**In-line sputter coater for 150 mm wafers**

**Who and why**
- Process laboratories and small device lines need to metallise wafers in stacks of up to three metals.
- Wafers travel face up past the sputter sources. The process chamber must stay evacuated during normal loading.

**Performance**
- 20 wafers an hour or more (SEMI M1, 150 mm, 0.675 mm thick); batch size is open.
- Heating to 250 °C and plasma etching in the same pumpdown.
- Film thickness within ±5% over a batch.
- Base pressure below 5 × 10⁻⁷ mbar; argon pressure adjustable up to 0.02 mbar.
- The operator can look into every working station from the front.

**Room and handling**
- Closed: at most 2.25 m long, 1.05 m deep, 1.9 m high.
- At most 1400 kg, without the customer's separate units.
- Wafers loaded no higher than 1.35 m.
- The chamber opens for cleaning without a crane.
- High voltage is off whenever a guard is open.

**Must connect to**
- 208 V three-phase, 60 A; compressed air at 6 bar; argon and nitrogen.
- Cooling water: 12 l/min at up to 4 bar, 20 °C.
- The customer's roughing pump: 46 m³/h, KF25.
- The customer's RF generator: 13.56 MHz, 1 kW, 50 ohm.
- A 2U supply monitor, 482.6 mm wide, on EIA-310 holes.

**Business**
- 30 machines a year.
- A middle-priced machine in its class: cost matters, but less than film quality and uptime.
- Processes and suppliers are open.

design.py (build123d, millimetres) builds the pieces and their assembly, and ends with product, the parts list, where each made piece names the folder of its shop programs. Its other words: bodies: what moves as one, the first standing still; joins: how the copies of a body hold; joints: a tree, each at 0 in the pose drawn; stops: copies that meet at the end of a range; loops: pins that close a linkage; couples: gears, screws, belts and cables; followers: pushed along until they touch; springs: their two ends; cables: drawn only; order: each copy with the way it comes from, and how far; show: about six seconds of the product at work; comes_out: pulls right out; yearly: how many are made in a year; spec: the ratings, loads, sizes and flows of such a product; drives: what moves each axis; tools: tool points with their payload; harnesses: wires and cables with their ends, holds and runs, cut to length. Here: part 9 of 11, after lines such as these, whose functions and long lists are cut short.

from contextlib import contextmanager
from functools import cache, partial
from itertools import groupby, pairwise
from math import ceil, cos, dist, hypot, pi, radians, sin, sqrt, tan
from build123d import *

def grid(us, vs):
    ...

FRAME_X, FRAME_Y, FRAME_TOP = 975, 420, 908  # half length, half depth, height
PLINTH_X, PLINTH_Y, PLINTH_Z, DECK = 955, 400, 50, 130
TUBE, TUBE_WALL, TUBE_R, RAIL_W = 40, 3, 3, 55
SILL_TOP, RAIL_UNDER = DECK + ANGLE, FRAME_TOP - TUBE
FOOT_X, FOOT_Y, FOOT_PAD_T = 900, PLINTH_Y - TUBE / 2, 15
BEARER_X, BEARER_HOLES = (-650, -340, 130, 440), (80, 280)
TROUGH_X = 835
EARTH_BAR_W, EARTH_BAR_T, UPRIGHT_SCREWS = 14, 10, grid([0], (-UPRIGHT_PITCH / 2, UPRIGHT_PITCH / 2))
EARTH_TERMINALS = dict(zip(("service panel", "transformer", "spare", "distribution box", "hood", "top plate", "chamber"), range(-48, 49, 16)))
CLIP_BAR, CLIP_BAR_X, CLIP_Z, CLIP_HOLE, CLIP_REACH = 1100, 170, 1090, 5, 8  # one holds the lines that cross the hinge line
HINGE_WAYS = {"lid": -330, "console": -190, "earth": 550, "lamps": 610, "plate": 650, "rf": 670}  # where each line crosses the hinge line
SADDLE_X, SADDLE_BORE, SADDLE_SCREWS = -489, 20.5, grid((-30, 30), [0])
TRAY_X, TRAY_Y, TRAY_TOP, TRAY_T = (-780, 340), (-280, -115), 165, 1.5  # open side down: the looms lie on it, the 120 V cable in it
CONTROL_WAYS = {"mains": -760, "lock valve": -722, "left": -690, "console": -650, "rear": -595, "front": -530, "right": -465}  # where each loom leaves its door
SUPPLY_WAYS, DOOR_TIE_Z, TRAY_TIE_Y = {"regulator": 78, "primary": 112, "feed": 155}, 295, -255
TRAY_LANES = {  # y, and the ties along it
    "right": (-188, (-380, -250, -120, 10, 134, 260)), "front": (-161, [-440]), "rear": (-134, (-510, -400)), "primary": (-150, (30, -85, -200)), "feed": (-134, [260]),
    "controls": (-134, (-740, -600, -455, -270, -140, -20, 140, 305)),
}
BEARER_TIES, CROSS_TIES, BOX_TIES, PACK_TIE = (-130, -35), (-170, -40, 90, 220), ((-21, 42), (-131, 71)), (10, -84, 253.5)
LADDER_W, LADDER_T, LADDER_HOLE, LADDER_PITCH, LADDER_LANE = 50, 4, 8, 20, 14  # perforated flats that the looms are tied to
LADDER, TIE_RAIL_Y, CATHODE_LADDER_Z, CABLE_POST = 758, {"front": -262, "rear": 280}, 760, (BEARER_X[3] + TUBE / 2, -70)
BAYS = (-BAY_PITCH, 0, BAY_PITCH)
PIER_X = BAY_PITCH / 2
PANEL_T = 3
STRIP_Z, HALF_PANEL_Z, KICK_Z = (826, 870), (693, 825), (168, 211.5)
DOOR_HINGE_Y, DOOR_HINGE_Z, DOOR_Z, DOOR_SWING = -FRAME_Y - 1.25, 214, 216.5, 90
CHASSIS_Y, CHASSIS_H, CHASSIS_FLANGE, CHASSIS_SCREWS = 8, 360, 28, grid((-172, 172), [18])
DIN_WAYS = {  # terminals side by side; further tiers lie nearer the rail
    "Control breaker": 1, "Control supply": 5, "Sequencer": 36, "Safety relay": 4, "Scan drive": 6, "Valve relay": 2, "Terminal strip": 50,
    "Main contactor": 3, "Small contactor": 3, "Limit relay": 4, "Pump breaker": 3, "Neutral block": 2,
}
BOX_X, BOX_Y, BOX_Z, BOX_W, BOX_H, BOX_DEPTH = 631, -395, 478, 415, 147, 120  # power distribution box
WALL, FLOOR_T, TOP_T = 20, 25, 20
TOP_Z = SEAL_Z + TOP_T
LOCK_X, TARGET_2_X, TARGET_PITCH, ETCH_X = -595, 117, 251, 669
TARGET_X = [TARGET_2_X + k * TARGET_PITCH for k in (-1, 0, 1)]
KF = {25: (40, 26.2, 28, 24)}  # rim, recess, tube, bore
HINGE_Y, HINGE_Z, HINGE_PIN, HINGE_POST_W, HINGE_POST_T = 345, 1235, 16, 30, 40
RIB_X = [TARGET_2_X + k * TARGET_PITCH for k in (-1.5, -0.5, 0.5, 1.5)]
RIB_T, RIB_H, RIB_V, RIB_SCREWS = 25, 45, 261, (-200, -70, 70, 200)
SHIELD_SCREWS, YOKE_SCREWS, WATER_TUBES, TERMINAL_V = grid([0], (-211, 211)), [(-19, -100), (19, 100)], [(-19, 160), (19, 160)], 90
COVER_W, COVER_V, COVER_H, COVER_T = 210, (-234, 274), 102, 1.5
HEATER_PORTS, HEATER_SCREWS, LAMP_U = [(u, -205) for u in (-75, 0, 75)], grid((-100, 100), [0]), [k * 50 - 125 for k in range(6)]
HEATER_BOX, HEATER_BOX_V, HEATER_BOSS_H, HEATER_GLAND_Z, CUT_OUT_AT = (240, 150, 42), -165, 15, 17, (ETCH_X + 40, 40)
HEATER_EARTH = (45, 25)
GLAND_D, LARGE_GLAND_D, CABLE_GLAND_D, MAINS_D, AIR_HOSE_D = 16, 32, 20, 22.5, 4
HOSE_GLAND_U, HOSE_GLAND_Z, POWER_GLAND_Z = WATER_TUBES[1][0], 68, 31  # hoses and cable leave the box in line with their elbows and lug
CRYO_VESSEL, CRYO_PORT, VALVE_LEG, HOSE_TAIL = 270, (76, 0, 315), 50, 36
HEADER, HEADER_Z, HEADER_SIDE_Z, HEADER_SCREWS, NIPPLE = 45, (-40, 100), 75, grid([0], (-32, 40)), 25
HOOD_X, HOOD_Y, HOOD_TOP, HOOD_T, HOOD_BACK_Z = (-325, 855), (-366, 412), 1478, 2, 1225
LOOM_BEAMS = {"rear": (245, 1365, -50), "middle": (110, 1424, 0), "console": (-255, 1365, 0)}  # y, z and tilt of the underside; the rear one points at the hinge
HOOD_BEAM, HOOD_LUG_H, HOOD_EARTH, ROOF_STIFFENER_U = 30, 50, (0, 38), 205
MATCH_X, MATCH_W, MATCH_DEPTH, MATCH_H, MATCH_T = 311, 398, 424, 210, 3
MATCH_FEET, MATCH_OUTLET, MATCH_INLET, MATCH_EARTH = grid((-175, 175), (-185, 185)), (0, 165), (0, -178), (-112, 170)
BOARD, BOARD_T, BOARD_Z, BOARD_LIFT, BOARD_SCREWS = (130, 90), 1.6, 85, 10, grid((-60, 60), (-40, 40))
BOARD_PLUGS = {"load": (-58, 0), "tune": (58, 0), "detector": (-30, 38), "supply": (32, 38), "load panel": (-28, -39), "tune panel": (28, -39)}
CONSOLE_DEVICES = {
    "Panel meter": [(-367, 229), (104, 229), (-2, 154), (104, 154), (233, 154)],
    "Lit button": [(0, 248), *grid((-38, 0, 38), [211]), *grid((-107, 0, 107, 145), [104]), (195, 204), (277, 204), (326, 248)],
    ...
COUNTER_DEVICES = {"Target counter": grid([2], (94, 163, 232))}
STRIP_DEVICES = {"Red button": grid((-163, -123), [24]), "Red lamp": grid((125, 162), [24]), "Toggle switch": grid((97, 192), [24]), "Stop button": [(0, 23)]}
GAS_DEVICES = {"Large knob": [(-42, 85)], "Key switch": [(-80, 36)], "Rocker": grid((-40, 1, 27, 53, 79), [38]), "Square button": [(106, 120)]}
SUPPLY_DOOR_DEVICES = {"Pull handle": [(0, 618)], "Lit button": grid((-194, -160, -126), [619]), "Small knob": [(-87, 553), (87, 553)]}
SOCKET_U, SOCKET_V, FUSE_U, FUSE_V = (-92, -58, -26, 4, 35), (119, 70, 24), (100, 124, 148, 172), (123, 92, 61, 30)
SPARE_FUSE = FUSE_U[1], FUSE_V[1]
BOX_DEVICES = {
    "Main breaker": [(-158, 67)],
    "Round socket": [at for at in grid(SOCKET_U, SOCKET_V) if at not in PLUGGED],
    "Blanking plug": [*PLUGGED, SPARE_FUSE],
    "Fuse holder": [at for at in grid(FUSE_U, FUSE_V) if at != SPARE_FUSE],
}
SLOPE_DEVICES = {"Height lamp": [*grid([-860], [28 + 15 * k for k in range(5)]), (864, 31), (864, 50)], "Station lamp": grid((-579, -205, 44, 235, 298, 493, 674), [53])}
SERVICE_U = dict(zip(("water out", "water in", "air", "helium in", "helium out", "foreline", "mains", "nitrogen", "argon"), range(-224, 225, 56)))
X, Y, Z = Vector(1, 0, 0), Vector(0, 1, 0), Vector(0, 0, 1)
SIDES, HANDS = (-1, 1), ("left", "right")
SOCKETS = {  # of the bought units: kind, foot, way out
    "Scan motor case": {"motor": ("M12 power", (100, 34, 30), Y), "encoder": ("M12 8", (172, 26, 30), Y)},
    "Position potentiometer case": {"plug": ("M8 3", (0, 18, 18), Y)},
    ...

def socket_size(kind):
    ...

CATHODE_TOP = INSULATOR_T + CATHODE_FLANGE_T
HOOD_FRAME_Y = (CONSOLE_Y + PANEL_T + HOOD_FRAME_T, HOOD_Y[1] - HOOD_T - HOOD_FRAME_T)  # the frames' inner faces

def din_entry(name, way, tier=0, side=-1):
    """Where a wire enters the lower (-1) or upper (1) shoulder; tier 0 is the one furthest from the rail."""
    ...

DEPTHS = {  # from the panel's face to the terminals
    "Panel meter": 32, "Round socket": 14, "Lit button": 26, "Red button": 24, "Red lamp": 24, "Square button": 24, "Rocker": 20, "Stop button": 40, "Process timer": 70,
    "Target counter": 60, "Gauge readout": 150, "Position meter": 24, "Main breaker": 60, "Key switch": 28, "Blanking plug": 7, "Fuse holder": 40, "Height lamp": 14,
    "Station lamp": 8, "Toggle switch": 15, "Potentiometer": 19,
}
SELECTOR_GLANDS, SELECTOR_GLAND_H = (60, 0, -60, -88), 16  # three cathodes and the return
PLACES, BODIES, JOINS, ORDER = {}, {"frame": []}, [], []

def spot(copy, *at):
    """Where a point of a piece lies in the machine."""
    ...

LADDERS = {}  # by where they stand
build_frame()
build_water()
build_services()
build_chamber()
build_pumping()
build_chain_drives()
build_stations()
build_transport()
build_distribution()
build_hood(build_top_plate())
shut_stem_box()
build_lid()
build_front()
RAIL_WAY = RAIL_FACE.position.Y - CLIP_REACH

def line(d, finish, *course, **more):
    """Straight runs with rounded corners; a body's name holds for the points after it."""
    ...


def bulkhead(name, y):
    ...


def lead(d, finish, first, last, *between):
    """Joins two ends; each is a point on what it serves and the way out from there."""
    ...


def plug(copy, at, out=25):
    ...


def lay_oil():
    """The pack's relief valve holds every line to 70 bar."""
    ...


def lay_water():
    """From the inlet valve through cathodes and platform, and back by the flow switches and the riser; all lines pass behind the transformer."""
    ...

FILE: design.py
def lay_gases():
    for name, u in (("helium in", -22), ("helium out", 22)):
        coupling = spot("Cryopump vessel-1", u, -100, CRYO_VESSEL + 110)
        line(20, "stainless", *bulkhead(name, 260), coupling + Y * 100, coupling)
    line(6.35, "stainless", *bulkhead("argon", 325), (TROUGH_X, 325, 385), (TROUGH_X, 325, 188), spot("Gas regulator-1", 0, 110, 50))
    argon, vent = [spot(f"Gas valve-{k}", 26, 0, 107) for k in (1, 2)]
    leaving, entering = [[spot("Flow controller-1", s * u, v, z) for u, v, z in ((62, 0, 12.7), (85, 0, 12.7), (85, 0, 70), (30 * s, 85, 70))] for s in SIDES]
    lead(6.35, "stainless", [spot("Gas regulator-1", 0, -150, 50)], entering, (TROUGH_X, -100, 188), (TROUGH_X, -100, 560), (TROUGH_X, 63, 560), (-699, 63, 560), (-699, -140, 560), (-699, -140, entering[-1].Z))
    line(6.35, "stainless", *leaving, (-745, -100, 800), (-745, -100, 900), (-745, argon.Y, 900), argon + X * 40, argon)
    line(6.35, "stainless", *bulkhead("nitrogen", 315), (SERVICE_U["nitrogen"], 315, 570), (SERVICE_U["nitrogen"], 73, 570), (-715, 73, 570), (-715, vent.Y, 570), (-715, vent.Y, vent.Z), vent)


def lay_foreline():
    ways = ([(-705, 160, 520), (-640, 354, 460)], [(-410, 215, 700), (-200, 180, 700)], [])
    for k, way in enumerate(ways, 1):
        lead(KF[25][2], "stainless", plug(f"Hose tail-{k + 1}", (0, 0, HOSE_TAIL), 80), plug(f"Hose nipple-{k}", (0, 0, NIPPLE), 80), *way)


def lay_air():
    """The copper pipes; the air hoses are a harness."""
    line(6, "copper", *bulkhead("air", 325), (SERVICE_U["air"], 325, 148), (-789, 325, 148))
    top = plug("Roughing valve-1", (0, 0, 200), 30)
    lead(6, "copper", [(-851, 325, 148)], top, (-885, 325, 148), (-885, 20, 148), (top[0].X, 20, 660))


lay_oil()
lay_water()
lay_gases()
lay_foreline()
lay_air()


# ================================================================ wiring
HARNESSES = []
WIRE_D = {0.25: 1.45, 0.5: 1.72, 0.75: 2.33, 1.5: 2.99, 2.5: 3.66, 4: 4.2, 6: 4.78, 10: 6.11, 16: 7.3}  # by mm2
CABLE_D = {(3, 0.75): 5.7, (3, 1.5): 7.1, (4, 1.5): 8, (5, 16): MAINS_D}  # by cores and mm2; the others are worked out
PLUG_LENGTHS = {"M8": 30, "M12 power": 46, "M12": 40, "M17": 52, "D-sub": 34, "Micro-Fit": 8, "KK": 6, "ring": 11, "spade": 12, "flag": 4, "ferrule": 5, "screw": 2, "solder": 1}  # out of the socket
CORE_COLOURS = ("white", "brown", "green", "yellow", "grey", "pink", "blue", "red", "black", "violet")  # DIN 47100; from the eleventh on with a stripe
SENSOR_COLOURS = {"1": "brown", "2": "white", "3": "blue", "4": "black", "5": "grey"}  # IEC 61076-2, by pin
NET_COLOURS = {"PE": "green-yellow", "N": "white", "L1": "black", "L2": "red", "L3": "blue", "0V": "blue", "+24V": "brown"}  # by a net's last word
SIGNAL_AMPS, NEUTRAL_AMPS, PACKING, ANGLED_PLUG, LEAD_OUT = 0.02, 5, 1.2, (7.5, 10), 15
BOARD_REFS = {"supply": "J1", "detector": "J2", "load panel": "J3", "load": "J4", "tune panel": "J5", "tune": "J6"}


def coords(point, digits=1):
    return [round(k, digits) + 0.0 for k in point]


def bent(corners, radius):
    """A line with its corners rounded: the start, middle and end of each bend, and the length."""
    legs = [b - a for a, b in pairwise(corners)]
    turns = [0, *[radians(a.get_angle(b)) for a, b in pairwise(legs)], 0]
    cuts = [radius * tan(turn / 2) for turn in turns]
    shares = [min(1, leg.length / (a + b + 1e-9)) for leg, (a, b) in zip(legs, pairwise(cuts))]
    points, length = [corners[0]], sum(leg.length for leg in legs)
    for corner, turn, cut, (a, b), share in zip(corners[1:], turns[1:], cuts[1:], pairwise(legs), map(min, pairwise(shares))):
        a, b, cut, r = a.normalized(), b.normalized(), cut * share, radius * share
        length += r * turn - 2 * cut
        arc = [corner - a * cut, corner + (b - a).normalized() * (hypot(r, cut) - r), corner + b * cut] if turn > 0.05 else [corner]
        for point in arc:
            if min((point - other).length for other in (points[-1], corners[-1])) > 4:
                points.append(point)
    return points[1:], length


class Harness:
    """Ends and holds, the runs between them, and the wires and cables that find their way through these."""

    def __init__(self, name, after=None):
        self.entry = {"name": name, **({"after": after} if after else {}), "ends": {}, "holds": {}, "runs": [], "wires": [], "cables": []}
        self.nodes, self.courses, self.lines, self.step = {}, [], [], {}

    def later(self, after):
        """The ends and holds that follow are made after this step."""
        self.step = {"after": after} if after else {}

    def end(self, name, on, by, at, out, row=None, angled=None, **more):
        """At, out and row are the machine's."""
        self.entry["ends"][name] = {**({"on": on} if on else {}), "by": by, "at": coords(at), "along" if by == "strip" else "out": coords(out, 3), **({"row": coords(row, 3)} if row else {}), **self.step, **more}
        length = next((n for kind, n in PLUG_LENGTHS.items() if by.startswith(kind)), 0)
        self.nodes[name] = (Vector(at) + out * length, out, by == "strip", None)
        if angled:
            self.entry["ends"][name] |= {"exit": coords(angled, 3), "row": coords(out.cross(angled), 3)}
            self.nodes[name] = (Vector(at) + out * (length - ANGLED_PLUG[0]) + angled * ANGLED_PLUG[1], angled, False, None)
        return name

    def on(self, name, copy, by, at, out=Z, row=None, **more):
        """At, out and row are the piece's own."""
        out, row = [spot(copy, *way) - spot(copy, 0, 0, 0) for way in (out, row or (Y if out.X else X))]
        return self.end(name, copy, by, spot(copy, *at), out, row, **more)

    def plug(self, name, copy, socket="plug", **more):
        kind, foot, way, *row = SOCKETS[copy.rpartition("-")[0]][socket]
        by = {"small gland": "lead"}.get(kind, "screw" if "gland" in kind else kind)  # the terminals lie behind the gland
        return self.on(name, copy, by, Vector(foot) + way * socket_size(kind)[1], way, *row, **more)

    def ring(self, name, screw, out):
        """Under a screw's head, on a toothed washer and bare metal."""
        head = spot(screw, 0, 0, RING_LIFT)
        return self.end(name, screw, "ring " + screw.split()[-1][:2], head, out, spot(screw, 0, 0, RING_LIFT + 1) - head)

    def header(self, name):
        """A plug on the servo board."""
        self.entry["ends"][name] = {"board": "Servo board-1", "ref": BOARD_REFS[name], "keyed": "label", **self.step}
        self.nodes[name] = (spot("Servo board-1", *BOARD_PLUGS[name], BOARD_T + 7 + PLUG_LENGTHS["KK"]), -Y, False, None)
        return name

    def terminals(self, name, copy, ways, side=-1, x=None):
        """Ferrules in a rail device; ways gives each pin's place along the shoulder and its tier. The wires gather at their middle, or at x."""
        entries = {pin: spot(copy, *din_entry(copy.rpartition("-")[0], *way, side)) for pin, way in ways.items()}
        middle, origin = sum(entries.values(), Vector()) / len(entries), spot(copy, 0, 0, 0)
        return self.end(name, copy, "ferrule", (x or middle.X, middle.Y, middle.Z), spot(copy, 0, side, 0) - origin, spot(copy, *X) - origin, pins={pin: coords(at) for pin, at in entries.items()})

    def hold(self, at, along, off=None, **kind):
        name = f"{'tie' if 'tie' in kind else 'mount' if 'on' in kind else 'clamp' if kind else 'fork'} {len(self.entry['holds']) + 1}"
        self.entry["holds"][name] = {**kind, "at": coords(at), "along": coords(along, 3), **(self.step if kind else {})}
        self.nodes[name] = (Vector(at), along, True, off)
        return name

    def tie(self, copy, at, along, off):
        """At lies on the copy's face, and off points away from it."""
        return self.hold(at, along, off, tie=copy)

    def ties(self, flats, stations, off, lane=0, across=False):
        """Through the holes of a perforated flat, or of the nearer of two, on the face toward off. Stations and lane count along the machine's axes."""
        def tied(station):
            copy = flats if isinstance(flats, str) else flats[station > (CLIP_BAR - LADDER) / 2]
            origin = spot(copy, 0, 0, 0)
            length, width, normal = [spot(copy, *axis) - origin for axis in (X, Y, Z)]
            side, k = 1 if normal.dot(off) > 0 else -1, (station - origin.dot(length)) / LADDER_PITCH
            face = origin + normal * LADDER_T * (side > 0) + width * LADDER_LANE * lane * sum(width)
            return self.tie(copy, face + length * LADDER_PITCH * (round(k) if across else k // 1 + 0.5), width if across else length, normal * side)

        return [tied(station) for station in stations]

    def clamp(self, copy, at, along=Z):
        """A gland, clip or saddle; at and along are its own."""
        return self.hold(spot(copy, *at), spot(copy, *along) - spot(copy, 0, 0, 0), by=copy)

    def mount(self, copy, at, along, off):
        """A bonded tie base, behind a face that shows."""
        return self.hold(at, along, off, by="glue", on=copy)

    def fork(self, at, along):
        return self.hold(at, along)

    def run(self, *course, **more):
        """Ends and holds by name, with the corners between them. bend: their radius; slack: length beyond that way."""
        stops = [k for k, item in enumerate(course) if isinstance(item, str)]
        self.courses += [(course[a], course[b], [Vector(p) for p in course[a + 1:b]], more) for a, b in pairwise(stops)]

    def drop(self, ties, end, *corners, lead=25, **more):
        """A branch from the last tie that leaves room for its bend; the ties are given in the order in which its wires pass them."""
        goal, onward = Vector(corners[0]) if corners else self.nodes[end][0], (self.nodes[ties[-1]][0] - self.nodes[ties[0]][0]).normalized()
        self.run([ties[0], *[tie for tie in ties if (goal - self.nodes[tie][0]).dot(onward) >= lead]][-1], *corners, end, **more)

    def wire(self, net, first, last, mm2=0.25, amps=SIGNAL_AMPS, colour="violet", make=""):
        self.entry["wires"].append([net, first, last, f"{mm2} mm2 {NET_COLOURS.get(net.rpartition('_')[2], colour)} {make}".strip(), amps])
        self.lines.append((first.rpartition(".")[0], last.rpartition(".")[0], WIRE_D[mm2], 3))

    def cable(self, kind, d, first, last, cores=(), **more):
        self.entry["cables"].append({"kind": kind, "d": d, "from": first, "to": last, **({"cores": [list(core) for core in cores]} if cores else {}), **more})
        self.lines.append((first, last, d, 6.2 if "screened" in kind or "coax" in kind else 4.5))

    def chain(self, net, pins, *size):
        """From pin to pin, with twin ferrules."""
        for first, last in pairwise(pins):
            self.wire(net, first, last, *size)

    def multicore(self, first, last, nets, pins="", amps=SIGNAL_AMPS, mm2=0.25, make="", ways=None):
        """Nets and pins are words. A plug's pins count from 1 if none are given; a terminal is named by its net, or at the first end by ways."""
        nets = nets.split()
        pins, kinds = pins.split() or [str(k + 1) for k in range(len(nets))], [self.entry["ends"].get(end, {}).get("by", "KK") for end in (first, last)]
        near, far = [pins if kind.startswith(("M", "D-sub", "KK")) else nets for kind in kinds]
        earthed = any(net.endswith("PE") for net in nets)
        if earthed:
            colours = [NET_COLOURS[net.rpartition("_")[2]] for net in nets]
        elif len(nets) <= len(SENSOR_COLOURS) and any(kind.startswith(("M8", "M12")) for kind in kinds):
            colours = [SENSOR_COLOURS[pin] for pin in pins]
        else:
            colours = [*CORE_COLOURS, *[f"{base}-{stripe}" for stripe in CORE_COLOURS[2:] for base in CORE_COLOURS[:2]]]
        loads = [0 if net.endswith("PE") else min(amps, NEUTRAL_AMPS) if net == "N" else amps if "+24V" not in nets or net in ("+24V", "0V") else SIGNAL_AMPS for net in nets]
        d = CABLE_D.get((len(nets), mm2)) or round(WIRE_D[mm2] * 1.1 * sqrt(max(len(nets), 3)) + 1.55 + 0.6 * ("screened" in make), 1)
        self.cable(" ".join([f"{len(nets)}x{mm2}", "black" if earthed else "grey", *make.split(), "cable"]), d, first, last, list(zip(nets, ways or near, far, colours, loads)))

    def carried(self):
        """The lines in each run."""
        paths = {self.courses[0][0]: set()}
        for _ in self.courses:
            for k, (a, b, *_) in enumerate(self.courses):
                for near, far in ((a, b), (b, a)):
                    if near in paths and far not in paths:
                        paths[far] = paths[near] | {k}
        return [[(d, stiffness) for a, b, d, stiffness in self.lines if k in paths[a] ^ paths[b]] for k in range(len(self.courses))]

    def leaving(self, name, toward, radius):
        """A run starts along its end or hold, and goes on straight for as far as its first bend needs."""
        at, way, either, _ = self.nodes[name]
        way = -way if either and (toward - at).dot(way) < 0 else way
        ahead = (toward - at).dot(way)
        aside, reach = (toward - at - way * ahead).length, 0
        if aside < 0.02 * ahead:
            return [at]
        for _ in range(8):
            reach = min(radius * tan(radians(way.get_angle(toward - at - way * reach)) / 2), 1.2 * radius, (toward - at).length / 2 + (ahead < radius) * radius / 2)
        return [at, at + way * (reach + min(max(ahead - 2 * reach, 0) / 4, LEAD_OUT))]

    def cut(self):
        """Sets each bundle on what it is tied to, and cuts each run to the length of its way. A fork without a branch is a mere corner."""
        for name in [name for name in self.entry["holds"] if name.startswith("fork")]:
            first, second, *branches = [course for course in self.courses if name in course[:2]]
            if not branches:
                self.courses[self.courses.index(first)] = (first[0], second[1], [*first[2], Vector(self.entry["holds"].pop(name)["at"]), *second[2]], first[3])
                self.courses.remove(second)
        loads = self.carried()
        sizes = [hypot(*[d for d, _ in lines]) * (PACKING if len(lines) > 1 else 1) for lines in loads]
        for name, (at, along, either, off) in self.nodes.items():
            if off:
                at += off * max(size for size, course in zip(sizes, self.courses) if name in course[:2]) / 2
                self.nodes[name], self.entry["holds"][name]["at"] = (at, along, either, None), coords(at)
        for (a, b, corners, more), lines, size in zip(self.courses, loads, sizes):
            more = dict(more)
            radius = more.pop("bend", max(2.5 * size, 8, *[d * stiffness for d, stiffness in lines]))
            between = [self.nodes[a][0], *corners, self.nodes[b][0]]
            points, length = bent([*self.leaving(a, between[1], radius), *corners, *self.leaving(b, between[-2], radius)[::-1]], radius)
            if len(lines) > 3 and length > 190:
                more.setdefault("cover", "ties")
            length += more.pop("slack", 0)
            via = [a, ceil(length + 0.5) if length > dist(between[0], between[-1]) + 0.5 else round(length + 0.1, 1), *[coords(p) for p in points], b]
            self.entry["runs"].append({"via": via, **more} if more else via)
        HARNESSES.append(self.entry)


@contextmanager
def harness(name, after=None):
    loom = Harness(name, after)
    yield loom
    loom.cut()


# ---------------------------------------------------------------- what the looms are tied to
FRONT_RAIL, REAR_RAIL = [(f"Clip bar-{k + 1}", f"Cable ladder-{k}") for k in (1, 2)]
ARM_TIE_Y, ARM_TIE_Z = 224, {"earth": 1231, "lamps": 1221, "plate": 1209}
DOOR_PLATE_Y, DOOR_LOOP_Z, DOOR_LOOP_R = DOOR_HINGE_Y + CHASSIS_Y + PANEL_T, 122, 58
PHASES, RING_LIFT = ("L1", "L2", "L3"), 3  # a ring terminal's barrel stands off the face
MAINS_AMPS, SUPPLY_AMPS, CATHODE_AMPS, LAMP_AMPS, PUMP_AMPS, CONTROL_AMPS, RF_AMPS = 44, 33, 14, 8.3, 2.8, 2.5, 15


def door_loop(h, name):
    """From the door round its hinge to the tray: it hangs slack behind the shut door, and lies straight on the open one."""
    plate, x = ("Control plate-1", CONTROL_WAYS[name]) if name in CONTROL_WAYS else ("Chassis plate-1", SUPPLY_WAYS[name])
    door, tray_tie = h.tie(plate, (x, DOOR_PLATE_Y, DOOR_TIE_Z), Z, Y), h.tie("Cable tray-1", (x, TRAY_TIE_Y, TRAY_TOP), Y, Z)
    h.run(door, (x, DOOR_PLATE_Y + 12, DOOR_LOOP_Z), (x, TRAY_Y[0] - 22, TRAY_TOP + 12), tray_tie, bend=DOOR_LOOP_R, cover="braid")
    return door, tray_tie


def tray_ties(h, name, off=Z):
    y, xs = TRAY_LANES[name]
    return [h.tie("Cable tray-1", (x, y, TRAY_TOP - TRAY_T * (off.Z < 0)), X, off) for x in xs]


def post_tie(h, z, off, v=0):
    return h.tie("Upright-9", Vector(*CABLE_POST, z) + off * TUBE / 2 + Y * v, Z, off)


def bearer_tie(h, k, u, off=Z, y=BEARER_TIES[1]):
    return h.tie(f"Floor bearer-{k}", (BEARER_X[k - 1] + u, y, DECK - 12 * (off != Z)), Y, off)


def beam_ties(h, name, xs, along=X):
    """Round one of the hood's beams, with the loom under it."""
    copy = f"Hood beam-{list(LOOM_BEAMS).index(name) + 1}"
    along, off = [spot(copy, *way) - spot(copy, 0, 0, 0) for way in (along, -Z)]
    return [h.tie(copy, (x, *LOOM_BEAMS[name][:2]), along, off) for x in xs]


def hinge_tie(h, name):
    return h.ties("Clip bar-1", [HINGE_WAYS[name]], -Y, across=True)[0]


def onto_plate(h, name):
    """A bow round the hinge line that straightens as the top plate lifts; gives the ties before and after it."""
    below, arm = hinge_tie(h, name), h.tie("Hinge arm-2", (RIB_X[3] + RIB_T / 2, ARM_TIE_Y, ARM_TIE_Z[name]), Y, X)
    back, rise, radius = (65, 22, 60) if name == "lamps" else (48, 12, 52)  # the lamps' cable is the thickest that moves here
    h.run(below, (HINGE_WAYS[name], 315, 1128), (HINGE_WAYS[name], HINGE_Y + back, ARM_TIE_Z[name] + rise), arm, bend=radius)
    return below, arm


STRIP_WAYS = {"right": (0, 3), "front": (11, 4), "rear": (22, 4), "left": (41, 3), "lock valve": (45, 0), "mains": (46, 0)}  # each loom's first way, and how many are fused +24V
MAINS_NETS, FIELD = ("FILTERED_L1", "FILTERED_N", "CONTROL_PE"), {}


def way_name(at):
    return f"{at[0] + 1}{'abc'[at[1]]}"


@contextmanager
def door_strip(h, name, door):
    """Deals a loom's cores out over the control door's strip. Combs join the 0V tier, and each loom's +24V behind its 2 A fuse."""
    (first, fused), own = STRIP_WAYS[name], {}
    ways = range(first, DIN_WAYS["Terminal strip"])

    def take(net):
        special = {"0V": grid(ways, [2]), "+24V": grid(ways[:fused], [1]), **{mains: [(ways[-2], k)] for k, mains in enumerate(MAINS_NETS)}}
        at = next(at for at in special.get(net) or [at for at in grid(ways, (0, 1)) if at not in special["+24V"]] if at not in FIELD)
        FIELD[at], own[way_name(at)] = net, at
        return way_name(at)

    yield lambda end, nets, *size, **more: h.multicore("strip", end, nets, *size, ways=[take(net) for net in nets.split()], **more)
    h.run(door, h.terminals("strip", "Terminal strip-2", own))


def nearest(name, point):
    return f"{name}-{min(range(len(PLACES[name])), key=lambda k: (PLACES[name][k].position - point).length) + 1}"


def device_at(name, sheet, at):
    """The copy that sits at a place of a panel."""
    return nearest(name, spot(sheet + "-1", *at, 0))


def tags(h, copy, by="solder", out=-Z):
    """The terminals at the back of a panel device."""
    return h.on(copy, copy, by, (0, 0, -DEPTHS[copy.rpartition("-")[0]] - 2 * (out != -Z)), out, pitch=2.5)


def poles(prefix=""):
    return {prefix + phase: (k, 0) for k, phase in enumerate(PHASES)}


def three_phases(h, net, first, last, mm2, amps, make=""):
    for phase in PHASES:
        h.wire(f"{net}_{phase}", f"{first}.{phase}", f"{last}.{phase}", mm2, amps, make=make)


# ---------------------------------------------------------------- mains: the distribution box is wired on the bench, and goes in with its tails
BOX_OPEN, BOX_FACED, BOX_IN = "Distribution end-1", "@distribution panel", "@distribution box"
BOX_LOOM_X, BOX_LOOM_Y, BOX_LOOM_Z, FUSE_LOOM_Y = 705, -364, (BOX_Z + 14, BOX_Z + BOX_H - 12), -328
SOCKET_AMPS = 0.5  # each has a fuse of 2 A


def breaker(h, name, side, row):
    """Its line terminals face up, and its two rows of load terminals down."""
    pins = {phase: (20 * k - 20, side * 26, row - DEPTHS["Main breaker"]) for k, phase in enumerate(PHASES)}
    return h.on(name, "Main breaker-1", "ferrule", pins["L2"], Y * side, pins={phase: coords(spot("Main breaker-1", *at)) for phase, at in pins.items()})


def wire_mains():
    with harness("Mains", BOX_OPEN) as h:
        gland, cores = h.clamp("Large gland-1", (0, 0, 9)), h.on("cores", "Large gland-1", "strip", (0, 0, -14))
        h.run(gland, cores)
        h.run(cores, (476, -362, 610), (517, -368, 614), (519, -327, 614), h.terminals("neutral", "Neutral block-1", {"N": (0, 0)}, 1), dressed=True, bend=22)
        h.run(cores, (474, -380, 614), (529, -380, 614), (529, -327, 614), h.terminals("earth", "Neutral block-1", {"PE": (1, 0)}, 1), dressed=True, bend=22)  # the longest core
        h.later(BOX_FACED)
        h.run(cores, (473, -355, 608), breaker(h, "breaker", 1, 20), dressed=True, bend=24)
        h.later(BOX_IN)
        inlet = h.on("inlet", "Mains inlet-1", "screw", (0, 0, 20))
        h.run(gland, (497, -70, 596), post_tie(h, 490, X), (493, -70, 385), (491, 110, 385), h.tie("Power pack-1", spot("Power pack-1", *PACK_TIE), X, -Y), (101, 85, 385), *h.ties(LADDERS["pump"], [385], X, across=True), inlet, bend=90)
        h.multicore(inlet, cores, "MAINS_L1 MAINS_L2 MAINS_L3 N PE", amps=MAINS_AMPS, mm2=16)
        for phase in PHASES:
            h.wire("MAINS_" + phase, f"cores.MAINS_{phase}", f"breaker.{phase}", 16, MAINS_AMPS, make="flex")
        h.wire("N", "cores.N", "neutral.N", 16, NEUTRAL_AMPS, make="flex")
        h.wire("PE", "cores.PE", "earth.PE", 16, 0, make="flex")


def wire_supply():
    """Breaker, contactor, regulator, transformer and rectifier."""
    def regulator(name, v, nets, depth=40):
        pins = {net: (-125, v, depth + 15 * k) for k, net in enumerate(nets)}
        return h.on(name, "DC regulator-1", "ferrule", (-125, v, depth + 7.5 * (len(nets) - 1)), -X, Z, pins={net: coords(spot("DC regulator-1", *at)) for net, at in pins.items()})

    with harness("Supply feed", BOX_OPEN) as h:
        gland = h.clamp("Large gland-2", (0, 0, 9))
        h.run(gland, (480, -322, 494), (529, -327, 492), h.terminals("block", "Neutral block-1", {"PE": (1, 0)}), dressed=True, bend=22)
        h.later(BOX_FACED)
        h.run(gland, (473, -285, 502), (473, -318, 489), (473, -355, 489), breaker(h, "breaker", -1, 20), dressed=True, bend=25)
        h.later("@supply door")
        (door, tray_tie), (lane,) = door_loop(h, "feed"), tray_ties(h, "feed")
        h.run(gland, (462, -103, 502), *[post_tie(h, z, -Y) for z in (410, 270)], (460, -103, 178), (335, -118, 178), lane, cover="sleeve")
        h.run(lane, (SUPPLY_WAYS["feed"], -134, 190), (SUPPLY_WAYS["feed"], -205, 190), tray_tie, cover="sleeve", dressed=True)  # over the right loom
        h.run(door, (155, -398, 335), (128, -295, 372), h.terminals("contactor", "Main contactor-1", poles()), bend=40)
        h.run(door, (155, -398, 345), (135, -350, 405), regulator("case", -50, ["PE"], 60), bend=30)
        three_phases(h, "BUS", "breaker", "contactor", 16, SUPPLY_AMPS, "flex")
        h.wire("PE", "block.PE", "case.PE", 16, 0, make="flex")
    with harness("Regulator feed", "Main contactor-1") as h:
        h.run(h.terminals("contactor", "Main contactor-1", poles(), 1), (128, -300, 585), (105, -355, 585), regulator("regulator", 130, PHASES), dressed=True, bend=28)
        three_phases(h, "SWITCHED", "contactor", "regulator", 16, SUPPLY_AMPS, "flex")
    with harness("Primary", "@supply door") as h:
        (door, tray_tie), lane = door_loop(h, "primary"), tray_ties(h, "primary")
        h.run(regulator("regulator", -100, [*PHASES, "PE"], 22), door, bend=38)
        h.run(tray_tie, (SUPPLY_WAYS["primary"], -208, 191), (SUPPLY_WAYS["primary"], -150, 191), lane[0], cover="sleeve", dressed=True)
        h.run(*lane, (-283, -150, 178), (-283, -16, 178), *h.ties(LADDERS["transformer"], (270, 430), X, 1),
              (-283, -16, 505), (-283, 55, 510), (-390, 125, 500), h.plug("transformer", "Transformer core-1", "primary"), cover="sleeve", bend=55)
        three_phases(h, "PRIMARY", "regulator", "transformer", 16, SUPPLY_AMPS, "flex")
        h.wire("PE", "regulator.PE", "transformer.PE", 16, 0, make="flex")
    with harness("Secondary", "Target selector-1") as h:
        h.run(h.plug("transformer", "Transformer core-1", "secondary"), (-695, 130, 354), (-675, 255, 399), h.plug("rectifier", "Target selector-1", "secondary"), bend=45)
        h.multicore("transformer", "rectifier", "SECONDARY_L1 SECONDARY_L2 SECONDARY_L3 PE", amps=13, mm2=4, make="1000 V")


def wire_cathodes():
    """The screens are bonded in the glands at both ends; the current returns from the chamber."""
    with harness("Cathode cables", "@top plate") as h:
        gather, ties = h.fork((-450, 366, 660), Z), h.ties(LADDERS["cathodes"], (-350, -270, -210, -90, 30, 150, 270), -Y, -1)
        z = CATHODE_LADDER_Z - LADDER_LANE
        h.run(gather, (-450, 366, z), *ties, bend=65)
        for k, v in enumerate(SELECTOR_GLANDS, 1):
            h.run(h.on(f"selector {k}", "Target selector-1", "screw", (0, v, 90 + SELECTOR_GLAND_H)), gather, bend=65)
        for k, (x, tie) in enumerate(zip(TARGET_X, ties[2::2]), 1):
            clip, gland = h.clamp(f"Cable clip-{k + 2}", (0, 0, CLIP_REACH), Y), h.clamp(f"Cable gland-{k + 2}", (0, 0, 19))
            h.run(tie, (x, RAIL_WAY + 8, z), clip, bend=70)
            h.run(clip, (x, HINGE_Y + 85, TOP_Z + POWER_GLAND_Z), gland, bend=115)
            core = h.on(f"core {k}", f"Cable gland-{k + 2}", "strip", (0, 0, -9))  # from here on without jacket and screen
            h.run(gland, core, h.ring(f"cathode {k}", nearest("Pan screw M5x8", spot(f"Cathode body-{k}", 0, TERMINAL_V, CATHODE_TOP)), Y))
            h.cable("1x4 screened flex silicone cable 3 kV", 10, f"selector {k}", core, [(f"CATHODE_{k}", "1", "1", "red", CATHODE_AMPS)])
            h.wire(f"CATHODE_{k}", core + ".1", f"cathode {k}.1", 4, CATHODE_AMPS, "red", "silicone 3000 V")
        chamber = h.ring("chamber", "Hex bolt M8x16-4", Y)
        h.run(ties[1], (-213, 345, 790), h.tie("Hinge post-2", (-216.5, HINGE_Y, 925), Z, X), (-210, HINGE_Y, 965), chamber)
        h.wire("RETURN", "selector 4.1", "chamber.1", 6, CATHODE_AMPS, "black", "flex")


def earth_way(h, name, side=1):
    return h.on(name + " way", "Earth bar-1", "ferrule", (side * EARTH_BAR_W / 2, EARTH_TERMINALS[name], EARTH_BAR_T / 2), X * side)


def wire_earths():
    """The doors, the motors and the rectifier are earthed through their cables."""
    def bond(name, screw, out, mm2):
        h.wire("PE", name + " way.1", name + ".1", mm2, 0, make="flex")
        return h.ring(name, screw, out)

    face = FRAME_Y - TUBE
    with harness("Lower earths", "Target selector-1") as h:
        upper, lower = [h.tie("Upright-8", (PIER_X + 12, face, z), Z, -Y) for z in (470, 260)]
        for name, x in (("service panel", 342), ("transformer", 354)):
            h.run(earth_way(h, name), (x, face - 5, spot("Earth bar-1", 0, EARTH_TERMINALS[name], 0).Z), (x, face - 5, 510), upper, bend=22)
        h.run(upper, (PIER_X + 6, face - 12, 435), bond("service panel", "Hex bolt M6x12-2", Z, 6))
        mounts = [h.mount("Plinth rail-2", (x, FOOT_Y - 13, DECK), X, Z) for x in (240, 0, -240)]
        h.run(upper, (PIER_X + 16, face - 16, 440), (PIER_X + 16, face - 16, 320), lower, (PIER_X + 12, FOOT_Y - 13, 134), *mounts, (BEARER_X[1], FOOT_Y - 13, 137), bond("transformer", "Hex bolt M6x12-6", Y, 16))
    with harness("Upper earths", "Hinge pin-2") as h:
        riser = h.tie("Upright-8", (PIER_X - TUBE / 2, face + 8, 715), Z, -X)
        for k, name in enumerate(("chamber", "top plate", "hood")):
            h.run(earth_way(h, name, -1), (262 - 9 * k, face - 5, spot("Earth bar-1", 0, EARTH_TERMINALS[name], 0).Z), (266 - 4 * k, face + 6, 680), riser, bend=22)
        rail = h.fork((262, 354, 900), Z)
        h.run(riser, h.tie("Upright-8", (PIER_X - TUBE / 2, face + 8, 800), Z, -X), (262, 354, 850), rail, bend=30)
        h.run(rail, (255, 354, 975), bond("chamber", "Hex bolt M8x16-5", Y, 16))
        below, arm = onto_plate(h, "earth")
        h.run(rail, (264, 354, 940), (310, 319, 945), (472, 319, 940), h.tie("Hinge post-3", (472, HINGE_Y - HINGE_POST_T / 2, 978), Z, -Y), (HINGE_WAYS["earth"], 314, 1050), below)
        h.run(arm, (512, 180, 1242), bond("top plate", "Cap screw M8x55-16", Y, 16), bend=25)
        beam = h.tie("Hood beam-4", (HINGE_WAYS["earth"], HOOD_FRAME_Y[1] - HOOD_BEAM, HINGE_Z + HOOD_LUG_H - HOOD_BEAM / 2), Z, -Y)
        h.run(below, beam, slack=8)
        h.run(beam, (HINGE_WAYS["earth"], 372, 1320), (516, HINGE_Y, 1320), bond("hood", "Hex bolt M6x12-13", Z, 6))

def wire_box(h):
    """Taps of 4 mm2 feed the fuses and the pump's breaker, which guard all that leaves the box."""
    fuses = [[device_at("Fuse holder", "Distribution panel", (u, v)) for v in FUSE_V[::-1] if (u, v) != SPARE_FUSE] for u in FUSE_U]
    outlets = {at: device_at("Round socket", "Distribution panel", at) for at in BOX_DEVICES["Round socket"]}
    (low, high), dress = BOX_LOOM_Z, partial(h.run, dressed=True, bend=13)
    lower = [h.fork((x, y, low), X) for x, y in ((535, BOX_LOOM_Y), (580, -358), (630, -353), (680, -348), (722, -344), (770, -338))]
    upper, riser = [h.fork((x, BOX_LOOM_Y, high), X) for x in (680, 630, 580)], [h.fork((BOX_LOOM_X, BOX_LOOM_Y, z), Z) for z in (510, 556, 590)]
    h.later(BOX_FACED)
    dress(breaker(h, "taps", -1, 38), *lower)
    h.later(None)
    dress(lower[3], *riser, *upper)
    for start, v, rows in zip(riser, (47, 95), (SOCKET_V[1:], SOCKET_V[:1])):
        columns = {u: h.fork((BOX_X + u + 16, BOX_LOOM_Y - 1, BOX_Z + v), X) for u in SOCKET_U[::-1] if (u, rows[0]) in outlets}
        dress(start, *columns.values())
        for u, row in grid(columns, rows):
            dress(columns[u], (BOX_X + u, BOX_LOOM_Y - 1, BOX_Z + (2 * v + row) / 3), tags(h, outlets[u, row]), bend=9)
    for start, us, pair in zip(lower[4:], (FUSE_U[:2], FUSE_U[2:]), (fuses[0] + fuses[1], fuses[2] + fuses[3])):
        forks = [h.fork((BOX_X + sum(us) / 2, FUSE_LOOM_Y, BOX_Z + v), Z) for v in (46, 76, 107)]
        dress(start, *forks)
        for fuse in pair:
            dress(min(forks, key=lambda fork: abs(h.nodes[fork][0].Z + 5 - spot(fuse, 0, 0, 0).Z)), tags(h, fuse))
    coil, gear = {"A1": (0, 2), "A2": (2, 2)}, {"guard": "Pump breaker-1", "pump": "Small contactor-1", "lamps": "Small contactor-2", "limiter": "Small contactor-3"}
    for (name, copy), under, over in zip(gear.items(), lower[1:], [*upper[::-1], upper[0]]):
        dress(under, h.terminals(name + " low", copy, poles() | (coil if name != "guard" else {})))
        dress(over, h.terminals(name + " high", copy, poles(), 1))
    dress(lower[1], (545, -335, low - 4), (529, -307, low), h.terminals("block low", "Neutral block-1", {"PE": (1, 1), "PUMP_PE": (1, 2), "LAMP_PE": (1, 3)}), bend=20)
    dress(upper[2], (560, -345, high), (545, -302, high), h.terminals("block high", "Neutral block-1", {"N": (0, 2), "CONTROL_N": (0, 3), "PE": (1, 2), "CONTROL_PE": (1, 3)}, 1))
    dress(lower[4], (750, -318, low), (771, -312, 520), h.on("cores", "Large gland-3", "strip", (0, 0, -12)), bend=22)
    for phase, bus, column in zip(PHASES, (fuses[1] + fuses[0][::-1], *fuses[2:]), fuses[1:]):
        h.chain("BUS_" + phase, [f"guard low.{phase}", f"taps.{phase}", *[fuse + ".tip" for fuse in bus]], 4, LAMP_AMPS + CONTROL_AMPS + 5 * SOCKET_AMPS)
        h.wire("FUSED_" + phase, column[0] + ".side", "limiter low." + phase, 2.5, LAMP_AMPS)
        h.wire("LAMP_" + phase, "lamps low." + phase, "cores.LAMP_" + phase, 1.5, LAMP_AMPS, make="silicone")
        h.wire("PUMP_" + phase, "pump low." + phase, "cores.PUMP_" + phase, 1.5, PUMP_AMPS)
    three_phases(h, "GUARDED", "guard high", "pump high", 1.5, PUMP_AMPS)
    three_phases(h, "LIMITED", "limiter high", "lamps high", 2.5, LAMP_AMPS)
    h.wire("CONTROL_L1", fuses[0][0] + ".side", "cores.CONTROL_L1", 1.5, CONTROL_AMPS)
    for k, (fuse, outlet) in enumerate(zip([fuse for column in fuses for fuse in column[1:]], outlets.values()), 1):
        h.wire(f"OUTLET_{k}", fuse + ".side", outlet + ".L", 0.75, SOCKET_AMPS, "black")
    for net, amps in (("N", 5 * SOCKET_AMPS), ("PE", 0)):
        h.chain(net, [f"{end}.{net}" for end in ("block high", *outlets.values())], 1.5, amps)
    for net, end, mm2, amps in (("CONTROL_N", "high", 1.5, CONTROL_AMPS), ("CONTROL_PE", "high", 1.5, 0), ("PUMP_PE", "low", 1.5, 0), ("LAMP_PE", "low", 1.5, 0)):
        h.wire(net, f"block {end}.{net}", "cores." + net, mm2, amps)
    for name, net in zip(list(gear)[1:], ("PUMP_COIL", "LAMP_COIL", "LIMIT_COIL")):
        h.wire(net, "cores." + net, name + " low.A1", 0.5, 0.2)
    h.chain("0V", ["cores.0V", "limiter low.A2", "lamps low.A2", "pump low.A2"], 0.5, 0.6)


def wire_distribution():
    with harness("Distribution", BOX_OPEN) as h:
        wire_box(h)
        gland, back = h.clamp("Large gland-3", (0, 0, 9)), BOX_Y + BOX_DEPTH
        h.run("cores", gland)
        h.later(BOX_IN)
        first, case = [h.tie("Distribution case-1", (BOX_X + u, back, BOX_Z + z), X, Y) for u, z in BOX_TIES]
        h.run(gland, (771, back + 85, 551), (700, back + 85, 525), (650, back + 14, 520), first, (530, back + 14, 547), case, bend=45, cover="braid")
        h.run(case, (430, back + 10, 549), (434, -70, 549), post_tie(h, 500, -X), (434, -70, 452), (385, 180, 452), h.plug("pump", "Power pack-1", "motor"))
        h.multicore("cores", "pump", "PUMP_L1 PUMP_L2 PUMP_L3 PUMP_PE", amps=PUMP_AMPS, mm2=1.5)
        shelf = h.fork((395, -215, 549), Vector(-1, 1, 0).normalized())
        h.run(case, (445, back + 10, 549), shelf)
        h.later("@top plate")
        cross = [h.tie("Cross rail-2", (PIER_X + RAIL_W / 2, y, RAIL_UNDER + 15), Y, X) for y in CROSS_TIES[1:]]
        below, arm = onto_plate(h, "lamps")
        heater = h.clamp("Cable gland-2", (0, 0, 19))
        h.run(shelf, (342, -165, 549), *h.ties(LADDERS["right"], (650, 790), X, 1), (343, -150, 883), *cross, (336, 294, 873), *h.ties(REAR_RAIL, (400, 520), Z, 1), (HINGE_WAYS["lamps"], 294, 872), below)
        down = [h.tie("Upright-8", (PIER_X + TUBE / 2, FRAME_Y - TUBE / 2, z), Z, X) for z in (800, 680)]
        h.run(cross[-1], (340, 300, 895), (338, 348, 895), (334, 350, 842), (328, 400, 838), *down, (360, 380, 630), (360, 375, 594), earth_way(h, "distribution box"), bend=22)
        h.wire("PE", "block low.PE", "distribution box way.1", 16, 0, make="flex")
        h.run(arm, (511, 182, 1221), (560, 120, 1195), h.mount("Top plate-1", (575, 60, TOP_Z), Y, Z), (575, -85, 1200), (ETCH_X, -95, 1222), heater, h.on("lamp cores", "Cable gland-2", "strip", (0, 0, -9)))
        h.multicore("cores", "lamp cores", "LAMP_L1 LAMP_L2 LAMP_L3 LAMP_PE", amps=LAMP_AMPS, mm2=1.5, make="flex silicone")
        for k, phase in enumerate(PHASES, 1):
            h.run("lamp cores", h.on("stud " + phase, f"Heater feedthrough-{k}", "ring M6", (0, 0, HEATER_BOSS_H + 23), Y, Z), bend=20)
            h.wire("LAMP_" + phase, "lamp cores.LAMP_" + phase, f"stud {phase}.1", 1.5, LAMP_AMPS, make="silicone")
        earth = h.ring("heater box", device_at("Pan screw M4x5", "Heater box", HEATER_EARTH), X)
        h.run("lamp cores", (ETCH_X, -250, 1218), (ETCH_X + 85, -250, 1216), (ETCH_X + 85, -224, 1212), earth, dressed=True, bend=12)  # the longest core
        h.wire("LAMP_PE", "lamp cores.LAMP_PE", "heater box.1", 1.5, 0, make="silicone")
        h.later("@control door")
        under = tray_ties(h, "controls", -Z)[::-1]
        h.run(shelf, (342, -179, 549), *h.ties(LADDERS["right"], (470, 350, 240), X, -1), (345, -178, 205), (385, -140, 180), (375, -134, 156), *under)
        door, tray_tie = door_loop(h, "mains")
        h.run(under[-1], (-837, -134, 152), h.plug("line", "Line filter-1", "line"))
        h.run(under[-1], (-812, -134, 156), (-812, -170, 190), (-760, -190, 180), tray_tie, bend=22)
        h.run(tray_tie, (-760, -205, 171), (-817, -205, 168), (-817, -260, 149), h.plug("load", "Line filter-1", "load"), bend=28)
        h.multicore("cores", "line", "CONTROL_L1 CONTROL_N CONTROL_PE", amps=CONTROL_AMPS, mm2=1.5)
        with door_strip(h, "mains", door) as field:
            field("load", " ".join(MAINS_NETS), amps=CONTROL_AMPS, mm2=1.5)
            field("cores", "PUMP_COIL LAMP_COIL LIMIT_COIL 0V", amps=0.6, mm2=0.5)
    with harness("Monitor cord") as h:
        outlet = h.on("outlet", device_at("Round socket", "Distribution panel", (SOCKET_U[0], SOCKET_V[2])), "M17 9", (0, 0, 4), angled=-Z)
        h.run(outlet, (535, -440, 430), (452, -432, 430), (452, -416, 629), h.mount("Distribution case-1", (452, -340, BOX_Z + BOX_H), Y, Z), (452, -228, 629), (452, -228, 740), h.plug("monitor", "Monitor front-1"))
        h.multicore("outlet", "monitor", "MONITOR_L1 N PE", amps=0.25, mm2=0.75)


def wire_lamps():
    """In star: each feedthrough feeds two lamps, and the far ends are joined. The leads lie outside the reflector."""
    def cap(k, end):
        return h.on(f"lamp {k}", f"Heater lamp-{k}", "weld", (0, 0, end * 177.5), Z * end)

    for n, phase in enumerate(PHASES, 1):
        with harness("Lamp leads " + phase, "Heater feedthrough-3") as h:
            stud = h.on("stud", f"Heater feedthrough-{n}", "screw", (0, 3, -TOP_T - 17), Y)
            for k in (2 * n - 1, 2 * n):
                h.run(stud, cap(k, -1), dressed=True)
                h.wire("LAMP_" + phase, "stud.1", f"lamp {k}.1", 1.5, LAMP_AMPS / 2, make="PTFE")
    with harness("Lamp star", "Heater lamp-6") as h:
        caps = [cap(k + 1, 1) for k in range(len(LAMP_U))]
        for a, b in pairwise(caps):
            h.run(a, *[h.nodes[end][0] + Y * 18 for end in (a, b)], b, dressed=True, bend=12)
        h.chain("STAR", [end + ".1" for end in caps], 1.5, LAMP_AMPS, "white", "PTFE")


# ---------------------------------------------------------------- panels: each is wired on the bench, and parts from the machine at a plug or a terminal strip
BUTTON, LAMP, SWITCH = ("KEY", "LAMP", "+24V", "0V"), ("LAMP", "0V"), ("KEY", "+24V")
CONTACTS = {
    "Lit button": BUTTON, "Red button": BUTTON, "Square button": BUTTON, "Red lamp": LAMP, "Height lamp": LAMP, "Station lamp": LAMP,
    "Toggle switch": SWITCH, "Rocker": SWITCH, "Key switch": SWITCH, "Panel meter": ("METER", "AGND"), "Potentiometer": ("+10V", "DIAL", "AGND"),
    "Process timer": ("TIMER", "TIMER", "+24V", "0V"), "Target counter": ("COUNT", "0V"), "Stop button": ("SAFE_1", "STOP_1", "SAFE_2", "STOP_2"),
}
OWN_SIGNALS, PANEL_AMPS = ("KEY", "LAMP", "METER", "DIAL", "TIMER", "COUNT"), 0.3
FRONT_PANELS = {  # by the sequencer's port: panel, devices, plug pair, where it lies, the way to the panel
    "power strip": ("Power strip panel", STRIP_DEVICES, "Micro-Fit 2x7", (-780, -325, 845), -X),
    "gas panel": ("Gas panel", GAS_DEVICES, "Micro-Fit 2x8", (-650, -352, 785), -Z),
    "position lamps": ("Position panel", SLOPE_DEVICES, "Micro-Fit 2x9", (-905, -330, 850), -Y),
}


@cache
def panel_nets(sheet):
    """The nets of each device, from left to right; a signal has the panel's first three letters and a number."""
    sheets = {"Console panel": CONSOLE_DEVICES, "Counter panel": COUNTER_DEVICES} if sheet == "Console panel" else {sheet: {"Supply door": SUPPLY_DOOR_DEVICES, **dict(p[:2] for p in FRONT_PANELS.values())}[sheet]}
    wired = [("Potentiometer" if name.endswith("knob") else name, on, at) for on, devices in sheets.items() for name, spots in devices.items() for at in spots]
    numbers = {signal: iter(range(1, 99)) for signal in OWN_SIGNALS}
    return {copy: [f"{sheet[:3].upper()}_{net}_{next(numbers[net])}" if net in numbers else net for net in CONTACTS[copy.rpartition("-")[0]]]
            for copy in sorted((device_at(*device) for device in wired if device[0] in CONTACTS), key=lambda copy: tuple(spot(copy, 0, 0, 0)))}


def panel_cores(sheet):
    """Each net once; the stop button's come last, as they have a cable of their own."""
    return sorted(dict.fromkeys(net for nets in panel_nets(sheet).values() for net in nets), key=lambda net: net in CONTACTS["Stop button"])


def panel_wires(h, sheet, pins):
    """A wire for each signal; the supplies go from device to device."""
    for net in panel_cores(sheet):
        users = [f"{copy}.{net}" for copy, nets in panel_nets(sheet).items() if net in nets]
        h.chain(net, [pins[net], *users], 0.25, PANEL_AMPS if net in NET_COLOURS else SIGNAL_AMPS, {"+10V": "red", "AGND": "black"}.get(net, "grey"))


def plugged_wires(h, sheet):
    panel_wires(h, sheet, {net: f"plug.{k}" for k, net in enumerate(panel_cores(sheet), 1)})


def pair_half(h, name, port, side):
    sheet, _, kind, at, way = FRONT_PANELS[port]
    mate = f"Front loom.{port} pair" if side > 0 else f"{sheet}.plug"
    return h.end(name, None, kind, at, way * side, Y if way.X else X, mates=mate)


def wire_front_panels():
    with harness("Power strip panel", "Stop button-1") as h:
        mounts = [h.mount("Power strip panel-1", (BAYS[0] + u, -FRAME_Y, STRIP_Z[0] + 6), X, Y) for u in (-190, -145, -30, 70, 140)]
        h.run(*mounts)
        for copy in panel_nets("Power strip panel"):
            x, y, _ = h.nodes[tags(h, copy)][0]
            h.drop(mounts, copy, (x, -FRAME_Y + 8, STRIP_Z[0] + 4), (x, y + 12, STRIP_Z[0] + 4), lead=15, dressed=True)
        h.later("@power strip")
        h.run(mounts[0], (-825, -415, 833), (-825, -325, 845), pair_half(h, "plug", "power strip", 1))
        plugged_wires(h, "Power strip panel")
    with harness("Gas panel", "Gas chassis-1") as h:
        floor = HALF_PANEL_Z[0] + 3.5
        mounts = [h.mount("Gas chassis-1", (x, -370, floor), X, Z) for x in (-668, -708, -750)]
        fork = h.fork((-650, -352, floor + 45), Z)
        h.run(fork, (-648, -368, floor + 4), *mounts, bend=14)
        for copy in panel_nets("Gas panel"):
            x = h.nodes[tags(h, copy)][0].X
            h.drop(mounts, copy, (x, -372, floor + 6), lead=15, dressed=True) if x < -690 else h.run(fork, copy, dressed=True)
        h.later("@gas and gauge panels")
        h.run(fork, pair_half(h, "plug", "gas panel", 1))
        plugged_wires(h, "Gas panel")
    with harness("Position panel", "Station lamp-7") as h:
        def behind(x, v, depth):
            return spot("Position panel-1", x, v, -PANEL_T - depth)

        mounts = [h.mount("Position panel-1", behind(x, 27, 0), X, behind(0, 0, 1) - behind(0, 0, 0)) for x in (-815, -720, -610, -490, -370, -240, -110, 10, 110, 205, 340, 460, 550, 640, 740, 830)]
        fork = h.fork((-840, -415, 920), Y)
        h.run(fork, behind(-840, 27, 5), *mounts, bend=14)
        for copy in panel_nets("Position panel"):
            x, v, _ = (PLACES["Position panel"][0].inverse() * Pos(spot(copy, 0, 0, 0))).position
            beside = x < -850  # these leave sideways, clear of the panel's bracket
            h.drop([fork, *mounts], tags(h, copy, out=X if beside else -Z), behind(x + 14 * beside, v, DEPTHS[copy.rpartition("-")[0]] + 7 - 4 * beside), lead=18, dressed=True, bend=6)
        h.later("@position panel")
        h.run(fork, (-840, -398, 914), (-905, -400, 914), (-905, -352, 913), pair_half(h, "plug", "position lamps", 1))
        plugged_wires(h, "Position panel")
    with harness("Supply door", "@supply door chassis") as h:
        down, buttons, *across = [h.mount("Supply door-1", (x, -FRAME_Y, z), along, Y) for x, z, along in ((-120, 715, Z), (-120, 795, Z), (-50, 745, X), (55, 745, X))]
        h.run(down, *across)
        h.run(buttons, down, (-120, -416, 690), (-120, -360, 668), h.plug("plug", "DC regulator-1", "panel"))
        for copy in panel_nets("Supply door"):
            at = h.nodes[tags(h, copy)][0]
            h.run(buttons if "button" in copy else across[1] if at.X > 0 else down, at + (0, 12, -18), copy, dressed=True)
        plugged_wires(h, "Supply door")


CONSOLE_CABLES = {"console dials": ("DIAL", "METER", "+10V", "AGND"), "console switches": ("KEY", "+24V"), "console lamps": ("LAMP", "TIMER", "COUNT", "0V", "SUPPLY", "GND")}
CONSOLE_WAYS, MATCH_AMPS = (3, 20, 37), 0.4  # each cable's first way on the hood's strip


def to_port(h, door, name):
    """From a door tie, in front of the strip and the duct, to a plug on the sequencer's face."""
    x, y, z = h.nodes[h.plug(name, "Sequencer-1", name, keyed="coding pin")][0]
    h.run(door, (x, y + 42, z - 135), (x, y + 42, z), name, bend=40)


def wire_console():
    cores = [[net for net in [*panel_cores("Console panel"), "SUPPLY", "GND"] if set(net.split("_")) & set(kinds)] for kinds in CONSOLE_CABLES.values()]
    ways = [{net: (first + k // 3, k % 3) for k, net in enumerate(nets)} for first, nets in zip(CONSOLE_WAYS, cores)]
    with harness("Console cables", "@control door") as h:
        door, tray_tie = door_loop(h, "console")
        saddle, below = h.clamp("Cable saddle-1", (0, 0, SADDLE_BORE / 2), Y), hinge_tie(h, "console")
        h.run(tray_tie, (-645, -112, 178), bearer_tie(h, 1, 14), (-640, 5, 143), (-728, 45, 152), (-730, 216, 160), *h.ties(LADDERS["left"], (250, 420, 590, 740), X, -1), (-730, 250, 853),
              *h.ties(REAR_RAIL, (-630, -570), -Z, -1), (SADDLE_X, 266, 850), (SADDLE_X, FRAME_Y + 11, 808), saddle, (SADDLE_X, FRAME_Y + 10, 955), (-370, 314, 955), (-222, 314, 955),
              h.tie("Hinge post-2", (-222, HINGE_Y - HINGE_POST_T / 2, 1005), Z, -Y), below)
        rear, middle = beam_ties(h, "rear", [HINGE_WAYS["console"]], Y), beam_ties(h, "middle", (-70, 30, 130, 230, 330))
        h.run(below, (HINGE_WAYS["console"], HINGE_Y + 25, HINGE_Z), *rear, bend=130)
        h.run(*rear, (HINGE_WAYS["console"], 192, 1411), (HINGE_WAYS["console"] + 10, 110, 1414), *middle)
        for name, tie, terminals in zip(CONSOLE_CABLES, middle[2:], ways):
            to_port(h, door, name)
            h.run(tie, (h.nodes[h.terminals(name + " ways", "Terminal strip-1", terminals)][0].X, 100, 1412), name + " ways")
            h.multicore(name, name + " ways", " ".join(terminals), amps=PANEL_AMPS if "+24V" in terminals else SIGNAL_AMPS, make="flex")
    supply = {net: ways[2].pop(net) for net in ("SUPPLY", "GND")}
    with harness("Console panel", "Terminal strip-1") as h:
        y, z, _ = LOOM_BEAMS["console"]
        (middle,), fork = beam_ties(h, "console", [MATCH_X], Y), h.fork((MATCH_X, y + 55, z + 35), Z)
        left, right = [beam_ties(h, "console", range(MATCH_X + 50 * s, stop, 77 * s)) for s, stop in zip(SIDES, (-80, 780))]
        for name, terminals in zip(CONSOLE_CABLES, ways):
            h.run(h.terminals(name, "Terminal strip-1", terminals, 1), fork, dressed=True, bend=20)
        h.run(fork, middle)
        for ties, s in zip((left, right), SIDES):
            h.run(middle, (MATCH_X, y - 35, z - 8), (MATCH_X + 24 * s, y - 35, z - 8), (MATCH_X + 28 * s, y, z - 6), *ties, dressed=True, bend=12)
        for copy in panel_nets("Console panel"):
            low = spot(copy, 0, 0, 0).Z < TOP_Z + COVER_H + 10 and "counter" not in copy  # these leave upward, clear of the cathode boxes
            at = h.nodes[tags(h, copy, out=Y if low else -Z)][0]
            corners = [(at.X, -305, z - 40), (at.X, -327, 1310), (at.X, -328, at.Z + 22)][:2 + (at.Z < 1280)] if low else [(at.X, y - 26, z - 6)]
            h.drop([middle, *(left if at.X < MATCH_X else right)], copy, *[(at.X, y - 6, z - 6)] * (abs(at.X - MATCH_X) > 64), *corners, lead=14, dressed=True)
        panel_wires(h, "Console panel", {net: f"{name}.{net}" for name, terminals in zip(CONSOLE_CABLES, ways) for net in terminals})
    with harness("Match supply", "Servo board-1") as h:
        x, y, _ = spot("Match pan-1", *MATCH_INLET)
        h.run(h.terminals("ways", "Terminal strip-1", supply, 1), h.mount("Hood-1", (x + 65, y + 15, HOOD_TOP - HOOD_T), X, -Z), (x + 35, y + 5, 1458), (x, y, 1458), (x, y, 1560), h.header("supply"), cover="twisted")
        for k, (net, colour) in enumerate(zip(supply, ("red", "black")), 1):
            h.wire(net, "ways." + net, f"supply.{k}", 0.25, MATCH_AMPS, colour)
